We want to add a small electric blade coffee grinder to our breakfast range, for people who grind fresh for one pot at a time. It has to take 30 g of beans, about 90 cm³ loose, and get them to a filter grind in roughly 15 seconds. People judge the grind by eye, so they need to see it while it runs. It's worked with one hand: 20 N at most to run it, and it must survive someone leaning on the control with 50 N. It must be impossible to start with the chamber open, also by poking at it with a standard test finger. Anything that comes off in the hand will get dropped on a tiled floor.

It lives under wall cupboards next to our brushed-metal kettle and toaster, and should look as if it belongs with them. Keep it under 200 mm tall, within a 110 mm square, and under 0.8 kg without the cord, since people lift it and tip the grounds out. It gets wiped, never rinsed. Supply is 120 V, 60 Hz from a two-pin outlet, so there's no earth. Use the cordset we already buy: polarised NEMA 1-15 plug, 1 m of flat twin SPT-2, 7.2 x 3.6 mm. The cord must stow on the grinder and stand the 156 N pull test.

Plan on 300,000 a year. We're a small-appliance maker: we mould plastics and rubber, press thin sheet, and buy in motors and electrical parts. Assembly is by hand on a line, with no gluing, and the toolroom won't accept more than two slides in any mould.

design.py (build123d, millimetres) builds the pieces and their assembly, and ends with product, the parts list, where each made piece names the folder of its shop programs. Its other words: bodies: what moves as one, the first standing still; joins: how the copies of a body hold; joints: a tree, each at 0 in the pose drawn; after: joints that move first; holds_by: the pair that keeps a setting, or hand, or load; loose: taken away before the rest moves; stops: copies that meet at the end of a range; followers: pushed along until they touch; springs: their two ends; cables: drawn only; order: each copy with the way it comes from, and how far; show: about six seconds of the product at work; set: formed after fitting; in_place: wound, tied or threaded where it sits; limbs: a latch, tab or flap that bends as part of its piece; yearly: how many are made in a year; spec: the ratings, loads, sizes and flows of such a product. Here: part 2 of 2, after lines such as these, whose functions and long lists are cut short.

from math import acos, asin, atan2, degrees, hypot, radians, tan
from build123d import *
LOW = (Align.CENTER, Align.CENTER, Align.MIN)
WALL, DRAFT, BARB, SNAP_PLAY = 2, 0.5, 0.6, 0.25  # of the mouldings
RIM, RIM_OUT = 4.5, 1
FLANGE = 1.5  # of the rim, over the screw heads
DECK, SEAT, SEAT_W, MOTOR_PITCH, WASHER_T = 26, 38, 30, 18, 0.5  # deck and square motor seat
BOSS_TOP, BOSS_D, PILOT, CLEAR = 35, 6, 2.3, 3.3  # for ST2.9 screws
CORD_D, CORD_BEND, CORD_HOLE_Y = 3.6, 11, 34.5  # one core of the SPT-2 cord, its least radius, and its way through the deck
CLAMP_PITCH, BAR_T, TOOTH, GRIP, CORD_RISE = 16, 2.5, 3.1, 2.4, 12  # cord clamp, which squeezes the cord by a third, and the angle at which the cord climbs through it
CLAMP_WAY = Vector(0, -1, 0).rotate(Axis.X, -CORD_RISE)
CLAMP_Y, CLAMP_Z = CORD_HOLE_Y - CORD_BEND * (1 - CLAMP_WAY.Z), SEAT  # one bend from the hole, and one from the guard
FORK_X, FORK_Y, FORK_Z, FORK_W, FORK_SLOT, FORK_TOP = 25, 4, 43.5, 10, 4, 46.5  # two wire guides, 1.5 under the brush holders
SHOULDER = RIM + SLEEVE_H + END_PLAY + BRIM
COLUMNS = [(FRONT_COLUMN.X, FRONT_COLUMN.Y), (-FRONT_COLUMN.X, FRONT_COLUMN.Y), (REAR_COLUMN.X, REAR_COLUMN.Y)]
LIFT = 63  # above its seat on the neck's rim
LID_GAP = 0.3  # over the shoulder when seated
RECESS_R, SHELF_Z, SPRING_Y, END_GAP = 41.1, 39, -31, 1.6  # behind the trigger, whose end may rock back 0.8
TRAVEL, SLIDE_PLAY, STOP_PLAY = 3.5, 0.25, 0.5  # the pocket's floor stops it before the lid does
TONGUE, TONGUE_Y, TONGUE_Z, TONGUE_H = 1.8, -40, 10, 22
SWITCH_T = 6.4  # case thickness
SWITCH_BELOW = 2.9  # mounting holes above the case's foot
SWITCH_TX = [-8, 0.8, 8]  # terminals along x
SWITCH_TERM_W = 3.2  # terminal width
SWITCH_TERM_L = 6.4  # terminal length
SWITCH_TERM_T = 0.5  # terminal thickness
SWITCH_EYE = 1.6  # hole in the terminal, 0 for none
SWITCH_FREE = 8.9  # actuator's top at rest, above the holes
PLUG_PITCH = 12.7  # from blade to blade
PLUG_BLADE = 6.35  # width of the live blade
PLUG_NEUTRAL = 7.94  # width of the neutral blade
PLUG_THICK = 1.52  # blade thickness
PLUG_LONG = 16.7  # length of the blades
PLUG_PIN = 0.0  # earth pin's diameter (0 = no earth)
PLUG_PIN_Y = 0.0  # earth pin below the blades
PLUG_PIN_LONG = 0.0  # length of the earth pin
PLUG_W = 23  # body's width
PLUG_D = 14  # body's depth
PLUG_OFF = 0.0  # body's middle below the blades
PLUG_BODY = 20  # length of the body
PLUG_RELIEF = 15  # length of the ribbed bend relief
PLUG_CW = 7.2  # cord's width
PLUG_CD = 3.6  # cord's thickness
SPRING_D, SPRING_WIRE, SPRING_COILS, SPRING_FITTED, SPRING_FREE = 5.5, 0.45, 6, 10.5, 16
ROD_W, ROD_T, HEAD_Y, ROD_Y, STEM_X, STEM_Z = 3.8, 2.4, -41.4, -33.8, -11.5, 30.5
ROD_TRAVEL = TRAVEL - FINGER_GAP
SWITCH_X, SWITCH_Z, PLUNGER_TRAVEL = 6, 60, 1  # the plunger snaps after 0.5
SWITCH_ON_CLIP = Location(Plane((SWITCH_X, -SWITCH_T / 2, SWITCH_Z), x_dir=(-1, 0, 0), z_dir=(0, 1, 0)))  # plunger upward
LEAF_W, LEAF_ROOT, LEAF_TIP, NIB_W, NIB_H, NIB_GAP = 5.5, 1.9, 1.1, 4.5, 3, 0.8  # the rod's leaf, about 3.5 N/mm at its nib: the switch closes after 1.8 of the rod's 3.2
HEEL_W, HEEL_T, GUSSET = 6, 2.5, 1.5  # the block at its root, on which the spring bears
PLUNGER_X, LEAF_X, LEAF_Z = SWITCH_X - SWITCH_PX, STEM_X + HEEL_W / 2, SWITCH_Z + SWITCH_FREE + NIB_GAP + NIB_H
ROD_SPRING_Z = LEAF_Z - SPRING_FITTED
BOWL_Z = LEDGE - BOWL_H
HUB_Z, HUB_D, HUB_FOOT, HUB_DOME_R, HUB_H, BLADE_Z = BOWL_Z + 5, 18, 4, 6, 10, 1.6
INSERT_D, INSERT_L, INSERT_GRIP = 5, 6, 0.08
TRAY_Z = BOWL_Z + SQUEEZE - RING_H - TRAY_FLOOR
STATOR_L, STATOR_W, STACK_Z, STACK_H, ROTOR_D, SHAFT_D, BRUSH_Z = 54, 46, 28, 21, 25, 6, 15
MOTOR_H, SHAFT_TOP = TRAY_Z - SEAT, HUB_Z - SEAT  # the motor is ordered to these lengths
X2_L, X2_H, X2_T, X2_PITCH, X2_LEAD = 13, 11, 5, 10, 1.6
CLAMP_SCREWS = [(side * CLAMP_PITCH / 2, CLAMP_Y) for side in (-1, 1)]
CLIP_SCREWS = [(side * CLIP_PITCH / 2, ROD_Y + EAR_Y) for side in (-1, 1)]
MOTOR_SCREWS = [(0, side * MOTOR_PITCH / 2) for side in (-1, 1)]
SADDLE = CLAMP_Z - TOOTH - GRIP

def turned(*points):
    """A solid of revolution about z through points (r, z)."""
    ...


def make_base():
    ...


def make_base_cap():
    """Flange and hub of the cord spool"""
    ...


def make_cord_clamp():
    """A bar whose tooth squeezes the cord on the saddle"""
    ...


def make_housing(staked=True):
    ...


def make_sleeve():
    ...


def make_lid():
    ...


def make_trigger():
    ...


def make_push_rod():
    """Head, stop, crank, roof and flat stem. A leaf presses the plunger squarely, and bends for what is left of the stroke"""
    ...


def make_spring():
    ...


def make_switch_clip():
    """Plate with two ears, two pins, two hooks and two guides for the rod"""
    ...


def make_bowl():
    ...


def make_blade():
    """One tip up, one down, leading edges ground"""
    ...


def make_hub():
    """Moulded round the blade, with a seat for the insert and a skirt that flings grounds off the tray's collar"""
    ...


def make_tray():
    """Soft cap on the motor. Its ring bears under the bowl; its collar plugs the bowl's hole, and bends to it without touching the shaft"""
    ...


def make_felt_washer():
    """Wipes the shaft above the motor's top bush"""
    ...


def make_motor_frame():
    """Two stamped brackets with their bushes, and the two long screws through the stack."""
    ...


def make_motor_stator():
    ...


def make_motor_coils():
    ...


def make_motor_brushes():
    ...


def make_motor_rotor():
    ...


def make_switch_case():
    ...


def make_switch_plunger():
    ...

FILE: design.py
def make_switch_terminals():
    with BuildPart() as tabs:
        with Locations(*[(x, -SWITCH_BELOW - SWITCH_TERM_L / 2, SWITCH_T / 2) for x in SWITCH_TX]):
            Box(SWITCH_TERM_T, SWITCH_TERM_L, SWITCH_TERM_W)
        if SWITCH_EYE:
            with Locations(*[Location((x, -SWITCH_BELOW - SWITCH_TERM_L + 2.2, SWITCH_T / 2), (0, 90, 0)) for x in SWITCH_TX]):
                Cylinder(SWITCH_EYE / 2, 2, mode=Mode.SUBTRACT)
    return tabs.part

def make_plug_body():
    with BuildPart() as body:
        with BuildSketch():
            with Locations((0, -PLUG_OFF)):
                RectangleRounded(PLUG_W, PLUG_D, min(PLUG_W, PLUG_D) * 0.3)
        extrude(amount=5)
        with BuildSketch(Plane.XY.offset(5)):
            with Locations((0, -PLUG_OFF)):
                RectangleRounded(PLUG_W, PLUG_D, min(PLUG_W, PLUG_D) * 0.3)
        with BuildSketch(Plane.XY.offset(PLUG_BODY)):
            with Locations((0, -PLUG_OFF)):
                RectangleRounded(PLUG_CW + 7, PLUG_CD + 5, (PLUG_CD + 5) * 0.4)
        loft()  # the grip narrows towards the cord
        for k in range(5):
            with BuildSketch(Plane.XY.offset(PLUG_BODY + (k + 0.4) * PLUG_RELIEF / 5)):
                with Locations((0, -PLUG_OFF)):
                    RectangleRounded(PLUG_CW + 5 - 0.6 * k, PLUG_CD + 4 - 0.5 * k, (PLUG_CD + 4 - 0.5 * k) * 0.45)
            extrude(amount=PLUG_RELIEF / 5 * 0.6)  # ribs of the bend relief
        for wide, high in ((2, PLUG_BODY + PLUG_RELIEF), (0, PLUG_BODY + PLUG_RELIEF + 40)):
            with BuildSketch(Plane.XY.offset(PLUG_BODY - 1)):
                with Locations((0, -PLUG_OFF)):
                    RectangleRounded(PLUG_CW + wide, PLUG_CD + wide, (PLUG_CD + wide) * 0.49)
            extrude(amount=high - PLUG_BODY + 1)
    return body.part


def make_plug_contacts():
    with BuildPart() as contacts:
        for x, wide in ((-PLUG_PITCH / 2, PLUG_NEUTRAL), (PLUG_PITCH / 2, PLUG_BLADE)):
            with BuildSketch(Plane.YZ.offset(x)):
                with Locations((0, -PLUG_LONG / 2)):
                    Rectangle(wide, PLUG_LONG)
                with Locations((0, -11.7)):
                    Circle(1.6, mode=Mode.SUBTRACT)
            extrude(amount=PLUG_THICK / 2, both=True)
        tips = contacts.faces().group_by(Axis.Z)[0].edges()
        chamfer(tips, 0.5)
        if PLUG_PIN:
            with Locations((0, -PLUG_PIN_Y, -PLUG_PIN_LONG / 2)):
                Cylinder(PLUG_PIN / 2, PLUG_PIN_LONG)
            fillet(contacts.faces().sort_by(Axis.Z)[0].edges(), PLUG_PIN * 0.4)  # round nose
    return contacts.part


def make_connector():
    return turned((0, 9), (3.3, 7), (3.3, 0), (4, 0), (4, 8), (2.3, 11), (2.1, 17), (0, 18))


def make_capacitor():
    """A potted box; its two insulated leads leave the underside."""
    with BuildPart() as capacitor:
        Box(X2_L, X2_T, X2_H, align=LOW)
        fillet(capacitor.edges().filter_by(Axis.Z), 0.5)
    return capacitor.part


def make_cable_tie():
    """Drawn tight round the connector, a brush holder and the capacitor."""
    with BuildPart() as tie:
        with BuildSketch(Plane.YZ):
            for grow, mode in ((1, Mode.ADD), (0, Mode.SUBTRACT)):
                Circle(4 + grow, mode=mode)
                with Locations((-2, 0)):
                    Rectangle(4, 8 + 2 * grow, mode=mode)
                with Locations((-CONNECTOR_AT.Y, 0)):
                    Rectangle(10 + 2 * grow, 10 + 2 * grow, mode=mode)
                with Locations((X2_AT.Y - CONNECTOR_AT.Y, X2_AT.Z + X2_H / 2 - CONNECTOR_AT.Z)):
                    Rectangle(X2_T + 2 * grow, X2_H + 2 * grow, mode=mode)
        extrude(amount=2.5 / 2, both=True)
        with Locations((0, -CONNECTOR_AT.Y, -5 - 3.6)):
            Box(4.7, 5, 3.6, align=LOW)  # its head
    return tie.part


def make_screw(d, length, head):
    with BuildPart() as screw:
        Cylinder(head / 2, 2.4, align=LOW)
        fillet(screw.edges().group_by(Axis.Z)[-1], 1.2)
        Cylinder(d / 2, length, align=(Align.CENTER, Align.CENTER, Align.MAX))
        with Locations((0, 0, 2.4)), PolarLocations(0, 2, angular_range=180):
            Box(3, 0.7, 2.6, mode=Mode.SUBTRACT)
    return screw.part


def make_washer():
    with BuildPart() as washer:
        Cylinder(7 / 2, WASHER_T, align=LOW)
        Hole(3.2 / 2)
    return washer.part


def make_insert():
    with BuildPart() as insert:
        with Locations((0, 0, -INSERT_L)):
            Cylinder(INSERT_D / 2, INSERT_L, align=LOW)
        Hole(2)
    return insert.part


LID_Z = SHOULDER + LID_GAP + LIFT
CLIP_AT = Location((0, ROD_Y, 0))
SWITCH_AT = CLIP_AT * SWITCH_ON_CLIP
PLUG_HEADING = Vector(0.6, 0.8, 0)
PLUG_END = Vector(70, 80, PLUG_D / 2)
PLUG_AT = Location(Plane(PLUG_END + PLUG_HEADING * (PLUG_BODY + PLUG_RELIEF + 40), x_dir=(PLUG_HEADING.Y, -PLUG_HEADING.X, 0), z_dir=-PLUG_HEADING))
X2_AT = Vector(-24, 5 + X2_T / 2, SEAT + BRUSH_Z + 5 - X2_H)  # against the back of the left brush holder
CONNECTOR_AT = Vector(-18, 9 + X2_T, SEAT + BRUSH_Z)  # behind the capacitor, so that its leads stay outside the guard

if __name__ == "__main__":
    tapping, m3, spring, flipped = make_screw(2.9, 9.5, 5.5), make_screw(3, 6, 5.6), make_spring(), Rotation(180, 0, 0)
    assembly = Compound(children=[
        Location() * make_base(),  # Base-1
        Location() * make_base_cap(),  # Base cap-1
        Location() * make_housing(),  # Housing-1
        Location() * make_sleeve(),  # Sleeve-1
        Location((0, 0, LID_Z)) * make_lid(),  # Lid-1
        Location((0, 0, LID_Z)) * make_trigger(),  # Trigger-1
        Location((0, SPRING_Y, LID_Z + SHELF_Z)) * spring,  # Return spring-1
        Location((STEM_X, ROD_Y, ROD_SPRING_Z)) * spring,  # Return spring-2
        Location() * make_push_rod(),  # Push rod-1
        CLIP_AT * make_switch_clip(),  # Switch clip-1
        SWITCH_AT * make_switch_case(),  # Switch case-1
        SWITCH_AT * make_switch_plunger(),  # Switch plunger-1
        SWITCH_AT * make_switch_terminals(),  # Switch terminals-1
        Location((0, CLAMP_Y, CLAMP_Z)) * make_cord_clamp(),  # Cord clamp-1
        Location((0, 0, SEAT)) * make_motor_frame(),  # Motor frame-1
        Location((0, 0, SEAT)) * make_motor_stator(),  # Motor stator-1
        Location((0, 0, SEAT)) * make_motor_coils(),  # Motor coils-1
        Location((0, 0, SEAT)) * make_motor_brushes(),  # Motor brushes-1
        Location((0, 0, SEAT)) * make_motor_rotor(),  # Motor rotor-1
        Location((0, 0, TRAY_Z)) * make_felt_washer(),  # Felt washer-1
        Location((0, 0, TRAY_Z)) * make_tray(),  # Tray-1
        Location((0, 0, BOWL_Z)) * make_bowl(),  # Bowl-1
        Location((0, 0, HUB_Z)) * make_hub(),  # Hub-1
        Location((0, 0, HUB_Z + BLADE_Z)) * make_blade(),  # Blade-1
        Location((0, 0, HUB_Z)) * flipped * make_insert(),  # Insert-1
        Location(CONNECTOR_AT, (0, -90, 0)) * make_connector(),  # Connector-1
        Location(X2_AT) * make_capacitor(),  # Suppression capacitor-1
        Location(CONNECTOR_AT - Vector(4, 0)) * make_cable_tie(),  # Cable tie-1
        PLUG_AT * make_plug_body(),  # Plug body-1
        PLUG_AT * make_plug_contacts(),  # Plug blades-1
        *[Location((x, y, RIM - FLANGE)) * flipped * tapping for x, y in COLUMNS],  # Base screw
        *[Location((x, y, CLAMP_Z + BAR_T)) * tapping for x, y in CLAMP_SCREWS],  # Clamp screw
        *[Location((x, y, BOSS_TOP + BAR_T)) * tapping for x, y in CLIP_SCREWS],  # Clip screw
        *[Location((x, y, SEAT - WALL)) * flipped * make_washer() for x, y in MOTOR_SCREWS],  # Motor washer
        *[Location((x, y, SEAT - WALL - WASHER_T)) * flipped * m3 for x, y in MOTOR_SCREWS],  # Motor screw
    ])

MOTOR = "universal motor 120 V 150 W 24000 rpm, 54 x 21 stator, shaft 6 with M4 tip and nylon locking patch to hold 0.1 N·m, double insulated, for runs of 30 s, with thermal cut-out and thermal fuse"
SWITCH = "subminiature microswitch 20 x 10 x 6.4, 5 A 250 V, solder"
PLUG = "NEMA mains plug 1-15P, 1 m cord SPT-2 18/2, 10 A"  # no earth: hub, tray and housing insulate blade, bowl and sleeve from the motor
UP, DOWN, FORWARD, BACKWARD, LEFT, RIGHT = [0, 0, 1], [0, 0, -1], [0, -1, 0], [0, 1, 0], [-1, 0, 0], [1, 0, 0]
COMMON, NORMALLY_OPEN = ([SWITCH_X - x, ROD_Y, SWITCH_Z - SWITCH_BELOW - SWITCH_TERM_L + 2] for x in SWITCH_TX[:2])
X2_NEUTRAL, X2_LIVE = (X2_AT + Vector(side * X2_PITCH / 2, 0) for side in (-1, 1))
LOOP_R, LOOP_Y = 14, 66  # the cord's slack


def wire(d, finish, *points):
    return {"d": d, "finish": finish, "through": [["frame", list(at), list(way)] for at, way in points]}


def cord(side):
    """One core of the twin cord: from the plug round a slack loop behind the body, then through the hood, the deck and the clamp."""
    floor, hood, clamp = CORD_D / 2, CORD_HOLE_Y + CORD_BEND, SADDLE + GRIP / 2
    slack = [(PLUG_END, -PLUG_HEADING), ((49, 52, 3), -PLUG_HEADING), ((32, 42, floor), LEFT), ((-LOOP_R, LOOP_Y - LOOP_R, 8), LEFT),
             ((-2 * LOOP_R, LOOP_Y, 5), (0, 1, -0.2)), ((-LOOP_R, LOOP_Y + LOOP_R, floor), RIGHT), ((0, LOOP_Y, floor), FORWARD)]
    inside = [((hood, floor), FORWARD), ((CORD_HOLE_Y, floor + CORD_BEND), UP), ((CORD_HOLE_Y, clamp + CORD_BEND * CLAMP_WAY.Y), UP), ((CLAMP_Y, clamp), CLAMP_WAY)]
    x = side * CORD_D / 2
    return [(Vector(at) + Vector(UP).cross(Vector(way)).normalized() * x, way) for at, way in slack] + [((x, *at), way) for at, way in inside]


def crimped(y, z):
    """A lead's end in the connector, this far off its axis."""
    return [(CONNECTOR_AT + Vector(0, y, z), (-1, -0.25, 0)), (CONNECTOR_AT + Vector(-6, y - 0.7, z), LEFT)]


product = {
    "name": "Electric blade coffee grinder",
    "yearly": 300000,
    "pieces": {
        "Base": {"folder": "base", "material": "ABS V0", "finish": "black plastic"},
        "Base cap": {"folder": "base_cap", "material": "ABS V0", "finish": "black plastic"},
        "Housing": {"folder": "housing", "material": "ABS", "finish": "black plastic", "set": True},  # its neck meets the beans: food-contact ABS without flame retardant; it carries nothing live
        "Sleeve": {"folder": "sleeve", "material": "stainless steel 304", "finish": "stainless steel"},

        "Lid": {"folder": "lid", "material": "copolyester", "finish": "clear"},
        "Trigger": {"folder": "trigger", "material": "ABS", "finish": "black plastic"},
        "Return spring": {"folder": "return_spring", "material": "stainless steel 304", "finish": "stainless steel"},
        "Push rod": {"folder": "push_rod", "material": "acetal (POM)", "finish": "black plastic"},
        "Switch clip": {"folder": "switch_clip", "material": "ABS V0", "finish": "white plastic"},
        "Cord clamp": {"folder": "cord_clamp", "material": "ABS V0", "finish": "black plastic"},

        "Tray": {"folder": "tray", "material": "silicone", "finish": "white rubber"},
        "Felt washer": {"folder": "felt_washer", "material": "felt", "finish": "white felt"},
        "Bowl": {"folder": "bowl", "material": "stainless steel 304", "finish": "stainless steel"},
        "Hub": {"folder": "hub", "material": "PA6", "finish": "black plastic"},
        "Blade": {"folder": "blade", "material": "stainless steel 420", "finish": "stainless steel"},
        "Insert": {"bought": "INSERT M4x6"},
        "Motor frame": {"bought": MOTOR, "material": "steel", "finish": "zinc steel", "grams": 45,
                        "threads": [{"male": False, "d": 3, "pitch": 0.5, "from": [x, y, 0], "to": [x, y, 4]} for x, y in MOTOR_SCREWS]},
        "Motor stator": {"bought": MOTOR, "material": "silicon steel", "finish": "grey steel", "grams": 190},
        "Motor coils": {"bought": MOTOR, "material": "copper", "finish": "copper", "grams": 55},
        "Motor brushes": {"bought": MOTOR, "material": "bakelite", "finish": "black plastic", "grams": 6},
        "Motor rotor": {"bought": MOTOR, "material": "steel", "finish": "steel", "grams": 95,
                        "threads": [{"male": True, "d": 4, "pitch": 0.7, "from": [0, 0, SHAFT_TOP], "to": [0, 0, SHAFT_TOP + INSERT_L]}]},
        "Switch case": {"bought": SWITCH, "material": "pbt", "finish": "black plastic", "grams": 1.3},
        "Switch plunger": {"bought": SWITCH, "material": "pbt", "finish": "red plastic", "grams": 0.02},
        "Switch terminals": {"bought": SWITCH, "material": "brass", "finish": "silver-plated", "grams": 0.28},
        "Connector": {"bought": "closed-end crimp connector CE-2, 300 V", "material": "nylon", "finish": "white plastic", "grams": 0.6},
        "Suppression capacitor": {"bought": "X2 film capacitor 0.1 uF 275 VAC, 13 x 11 x 5, with insulated leads", "material": "pbt", "finish": "yellow plastic", "grams": 1.2},  # a field coil lies before each brush, and is its choke
        "Cable tie": {"bought": "nylon cable tie 2.5 wide, 100 long", "material": "nylon", "finish": "white plastic", "grams": 0.3},
        "Plug body": {"bought": PLUG, "material": "pvc", "finish": "black", "grams": 8},
        "Plug blades": {"bought": PLUG, "material": "brass", "finish": "brass", "grams": 3.5},
        "Base screw": {"bought": "TAPPING 2.9x9.5"},
        "Clamp screw": {"bought": "TAPPING 2.9x9.5"},
        "Clip screw": {"bought": "TAPPING 2.9x9.5"},
        "Motor washer": {"bought": "DIN137 M3"},
        "Motor screw": {"bought": "ISO7045 M3x6"},  # with a thread-locking patch
    },
    "bodies": {"frame": ["Base-1"], "rotor": ["Motor rotor-1", "Insert-1", "Hub-1", "Blade-1"], "lid": ["Lid-1", "Return spring-1"],
               "trigger": ["Trigger-1"], "rod": ["Push rod-1"], "plunger": ["Switch plunger-1"]},
    "joins": [["Base cap-1", "Base-1", "snap"], ["Switch case-1", "Switch clip-1", "snap"], ["Hub-1", "Blade-1", "overmould"],
              ["Housing-1", "Bowl-1", "stake"], ["Sleeve-1", "Housing-1", "press"],
              ["Insert-1", "Hub-1", "press"],  # set hot, so that its knurl melts in
              ["Trigger-1", "Lid-1", "snap"],  # snapped in, and then free to slide
              ["Cable tie-1", "Connector-1", "tie"], ["Cable tie-1", "Suppression capacitor-1", "tie"], ["Cable tie-1", "Motor brushes-1", "tie"]],
    "joints": [
        {"name": "lid", "type": "slide", "on": "frame", "moves": "lid", "at": [0, 0, SHOULDER], "axis": UP, "range": [-LIFT, 0], "loose": True, "holds_by": "posed"},  # lifted by hand; it lies on the neck's rim
        {"name": "trigger", "type": "slide", "on": "lid", "moves": "trigger", "at": [0, TONGUE_Y, LID_Z + TONGUE_Z], "axis": DOWN, "range": [0, TRAVEL], "after": {"lid": -LIFT}},  # with the lid off it slides too, but reaches nothing
        {"name": "rod", "type": "slide", "on": "frame", "moves": "rod", "at": [STEM_X, ROD_Y, ROD_SPRING_Z], "axis": DOWN, "range": [0, ROD_TRAVEL]},
        {"name": "plunger", "type": "slide", "on": "frame", "moves": "plunger", "at": [PLUNGER_X, ROD_Y, SWITCH_Z + SWITCH_FREE], "axis": DOWN, "range": [0, PLUNGER_TRAVEL]},
        {"name": "blade", "type": "hinge", "on": "frame", "moves": "rotor", "at": [0, 0, SEAT], "axis": UP},  # counter-clockwise, so that the load tightens the insert
    ],
    "limbs": [{"name": "leaf", "of": "Push rod-1", "box": [[LEAF_X + GUSSET, ROD_Y - LEAF_W, LEAF_Z - NIB_H - 1], [PLUNGER_X + NIB_W, ROD_Y + LEAF_W, LEAF_Z + HEEL_T]],
               "at": [LEAF_X + GUSSET, ROD_Y, LEAF_Z + LEAF_ROOT / 2], "axis": FORWARD, "range": [0, 6]}],
    "stops": [{"joint": "lid", "at": -LIFT, "between": ["Lid-1", "Housing-1"]},
              {"joint": "trigger", "at": 0, "between": ["Trigger-1", "Lid-1"]},
              {"joint": "trigger", "at": TRAVEL, "between": ["Trigger-1", "Housing-1"]},
              {"joint": "rod", "at": 0, "between": ["Push rod-1", "Housing-1"]}],
    "followers": [{"joint": "rod", "between": ["Push rod-1", "Trigger-1"], "toward": -1},
                  {"joint": "plunger", "between": ["Switch plunger-1", "leaf"], "toward": -1},
                  {"joint": "leaf", "between": ["leaf", "Switch plunger-1"], "toward": -1}],
    "springs": [{"copy": "Return spring-1", "from": ["lid", [0, SPRING_Y, LID_Z + SHELF_Z]], "to": ["trigger", [0, SPRING_Y, LID_Z + SHELF_Z + SPRING_FITTED]]},
                {"copy": "Return spring-2", "from": ["frame", [STEM_X, ROD_Y, ROD_SPRING_Z]], "to": ["rod", [STEM_X, ROD_Y, ROD_SPRING_Z + SPRING_FITTED]]}],
    "cables": [
        wire(CORD_D, "black rubber", *cord(1), ((7.5, 16.5, 43.5), (1, -0.1, 0.8)), ((17.5, 15.5, 46.5), (1, -0.45, 0)), ((FORK_X, FORK_Y, FORK_Z), FORWARD), (COMMON, (-0.7, -1, 0))),  # live: behind the guard and through the right fork
        wire(CORD_D, "black rubber", *cord(-1), ((-6.5, 17, 45), (-0.5, 0.1, 1)), *crimped(1.4, 0)),  # neutral: behind the guard
        wire(1.8, "black rubber", (NORMALLY_OPEN, BACKWARD), ((6, -23, 51), BACKWARD), ((6, -16, SEAT + STACK_Z - 8), UP)),  # switch to field coil
        wire(1.8, "blue rubber", ((6, 17, SEAT + STACK_Z - 8), DOWN), ((0, 17, 52), LEFT), ((-12, 16.5, 55), (-1, -0.2, 0.3)), *crimped(0, 2.3)),  # field coil to neutral
        wire(X2_LEAD, "black rubber", (X2_LIVE, DOWN), ((-21, 4, 41.5), (-0.6, -1, -0.4)), ((-FORK_X, -FORK_Y, FORK_Z - 0.5), (-0.3, -1, 0)), ((-15, -19, 46.5), (1, -0.8, 0.3)),
             (NORMALLY_OPEN, (0.5, -1, 0))),  # capacitor to switch, through the left fork: dead when that is open
        wire(X2_LEAD, "blue rubber", (X2_NEUTRAL, DOWN), ((-22.5, 14, 40), (1, 0.8, -0.3)), ((-13.5, 17, 45.5), (0.1, -0.25, 1)), *crimped(0, -2.3)),  # capacitor to neutral
    ],
    "order": [
        {"put": ["Base-1"]},
        {"put": ["Plug body-1", "Plug blades-1"], "from": UP, "travel": 20},  # the cord's free end is led up through the deck
        {"put": ["Cord clamp-1"], "from": UP, "travel": 15},
        {"put": ["Clamp screw-1", "Clamp screw-2"], "from": UP, "travel": 15},
        {"put": ["Switch clip-1"], "from": UP, "travel": 20},
        {"put": ["Clip screw-1", "Clip screw-2"], "from": UP, "travel": 45},
        {"put": ["Switch case-1", "Switch plunger-1", "Switch terminals-1"], "from": BACKWARD, "travel": 15},
        {"put": ["Motor frame-1", "Motor stator-1", "Motor coils-1", "Motor brushes-1", "Motor rotor-1"], "from": UP, "travel": 40},  # between the guards; the live core already lies in its fork
        {"put": ["Motor washer-1", "Motor washer-2"], "from": DOWN, "travel": 40},
        {"put": ["Motor screw-1", "Motor screw-2"], "from": DOWN, "travel": 45},
        {"put": ["Suppression capacitor-1"], "from": LEFT, "travel": 30},
        {"put": ["Connector-1"], "from": LEFT, "travel": 30},  # only now crimped on the neutral, a motor lead and a capacitor lead
        {"put": ["Cable tie-1"], "in_place": "tied"},
        {"put": ["Return spring-2"], "from": UP, "travel": 60},
        {"put": ["Push rod-1"], "from": UP, "travel": 65},
        {"put": ["Felt washer-1"], "from": UP, "travel": 25},
        {"put": ["Tray-1"], "from": UP, "travel": 25},
        {"group": "shell", "steps": [{"put": ["Housing-1"]}, {"put": ["Bowl-1"], "from": DOWN, "travel": 125}, {"put": ["Sleeve-1"], "from": DOWN, "travel": 125}]},
        {"put": ["@shell"], "from": UP, "travel": 125},
        {"put": ["Base screw-1", "Base screw-2", "Base screw-3"], "from": DOWN, "travel": 15},
        {"group": "cutter", "steps": [{"put": ["Blade-1"]}, {"put": ["Hub-1"], "from": UP, "travel": 15}, {"put": ["Insert-1"], "from": DOWN, "travel": 12}]},  # the hub is moulded round the blade
        {"put": ["@cutter"], "from": UP, "travel": 55},  # screwed on through the neck, the shaft held through the base
        {"put": ["Base cap-1"], "from": DOWN, "travel": 30},
        {"group": "lid", "steps": [{"put": ["Lid-1"]}, {"put": ["Return spring-1"], "from": UP, "travel": 20}, {"put": ["Trigger-1"], "from": UP, "travel": 75}]},
        {"put": ["@lid"], "from": UP, "travel": 20},
    ],
    "show": [{"move": {"lid": -LIFT}, "seconds": 1.2}, {"move": {"trigger": TRAVEL}, "seconds": 0.4}, {"move": {"blade": 2880}, "seconds": 2.8, "steady": True},
             {"move": {"trigger": 0}, "seconds": 0.4}, {"move": {"lid": 0}, "seconds": 1.2}],
    "spec": {"volts": 120, "watts": 150, "grams": 700,
             "work": [{"drive": "trigger", "by": "finger", "out": "plunger", "travel": PLUNGER_TRAVEL, "newtons": 1.5}],
             "loads": [{"joint": "trigger", "newtons": 50}, {"joint": "blade", "newton_metres": 0.3}]},
}
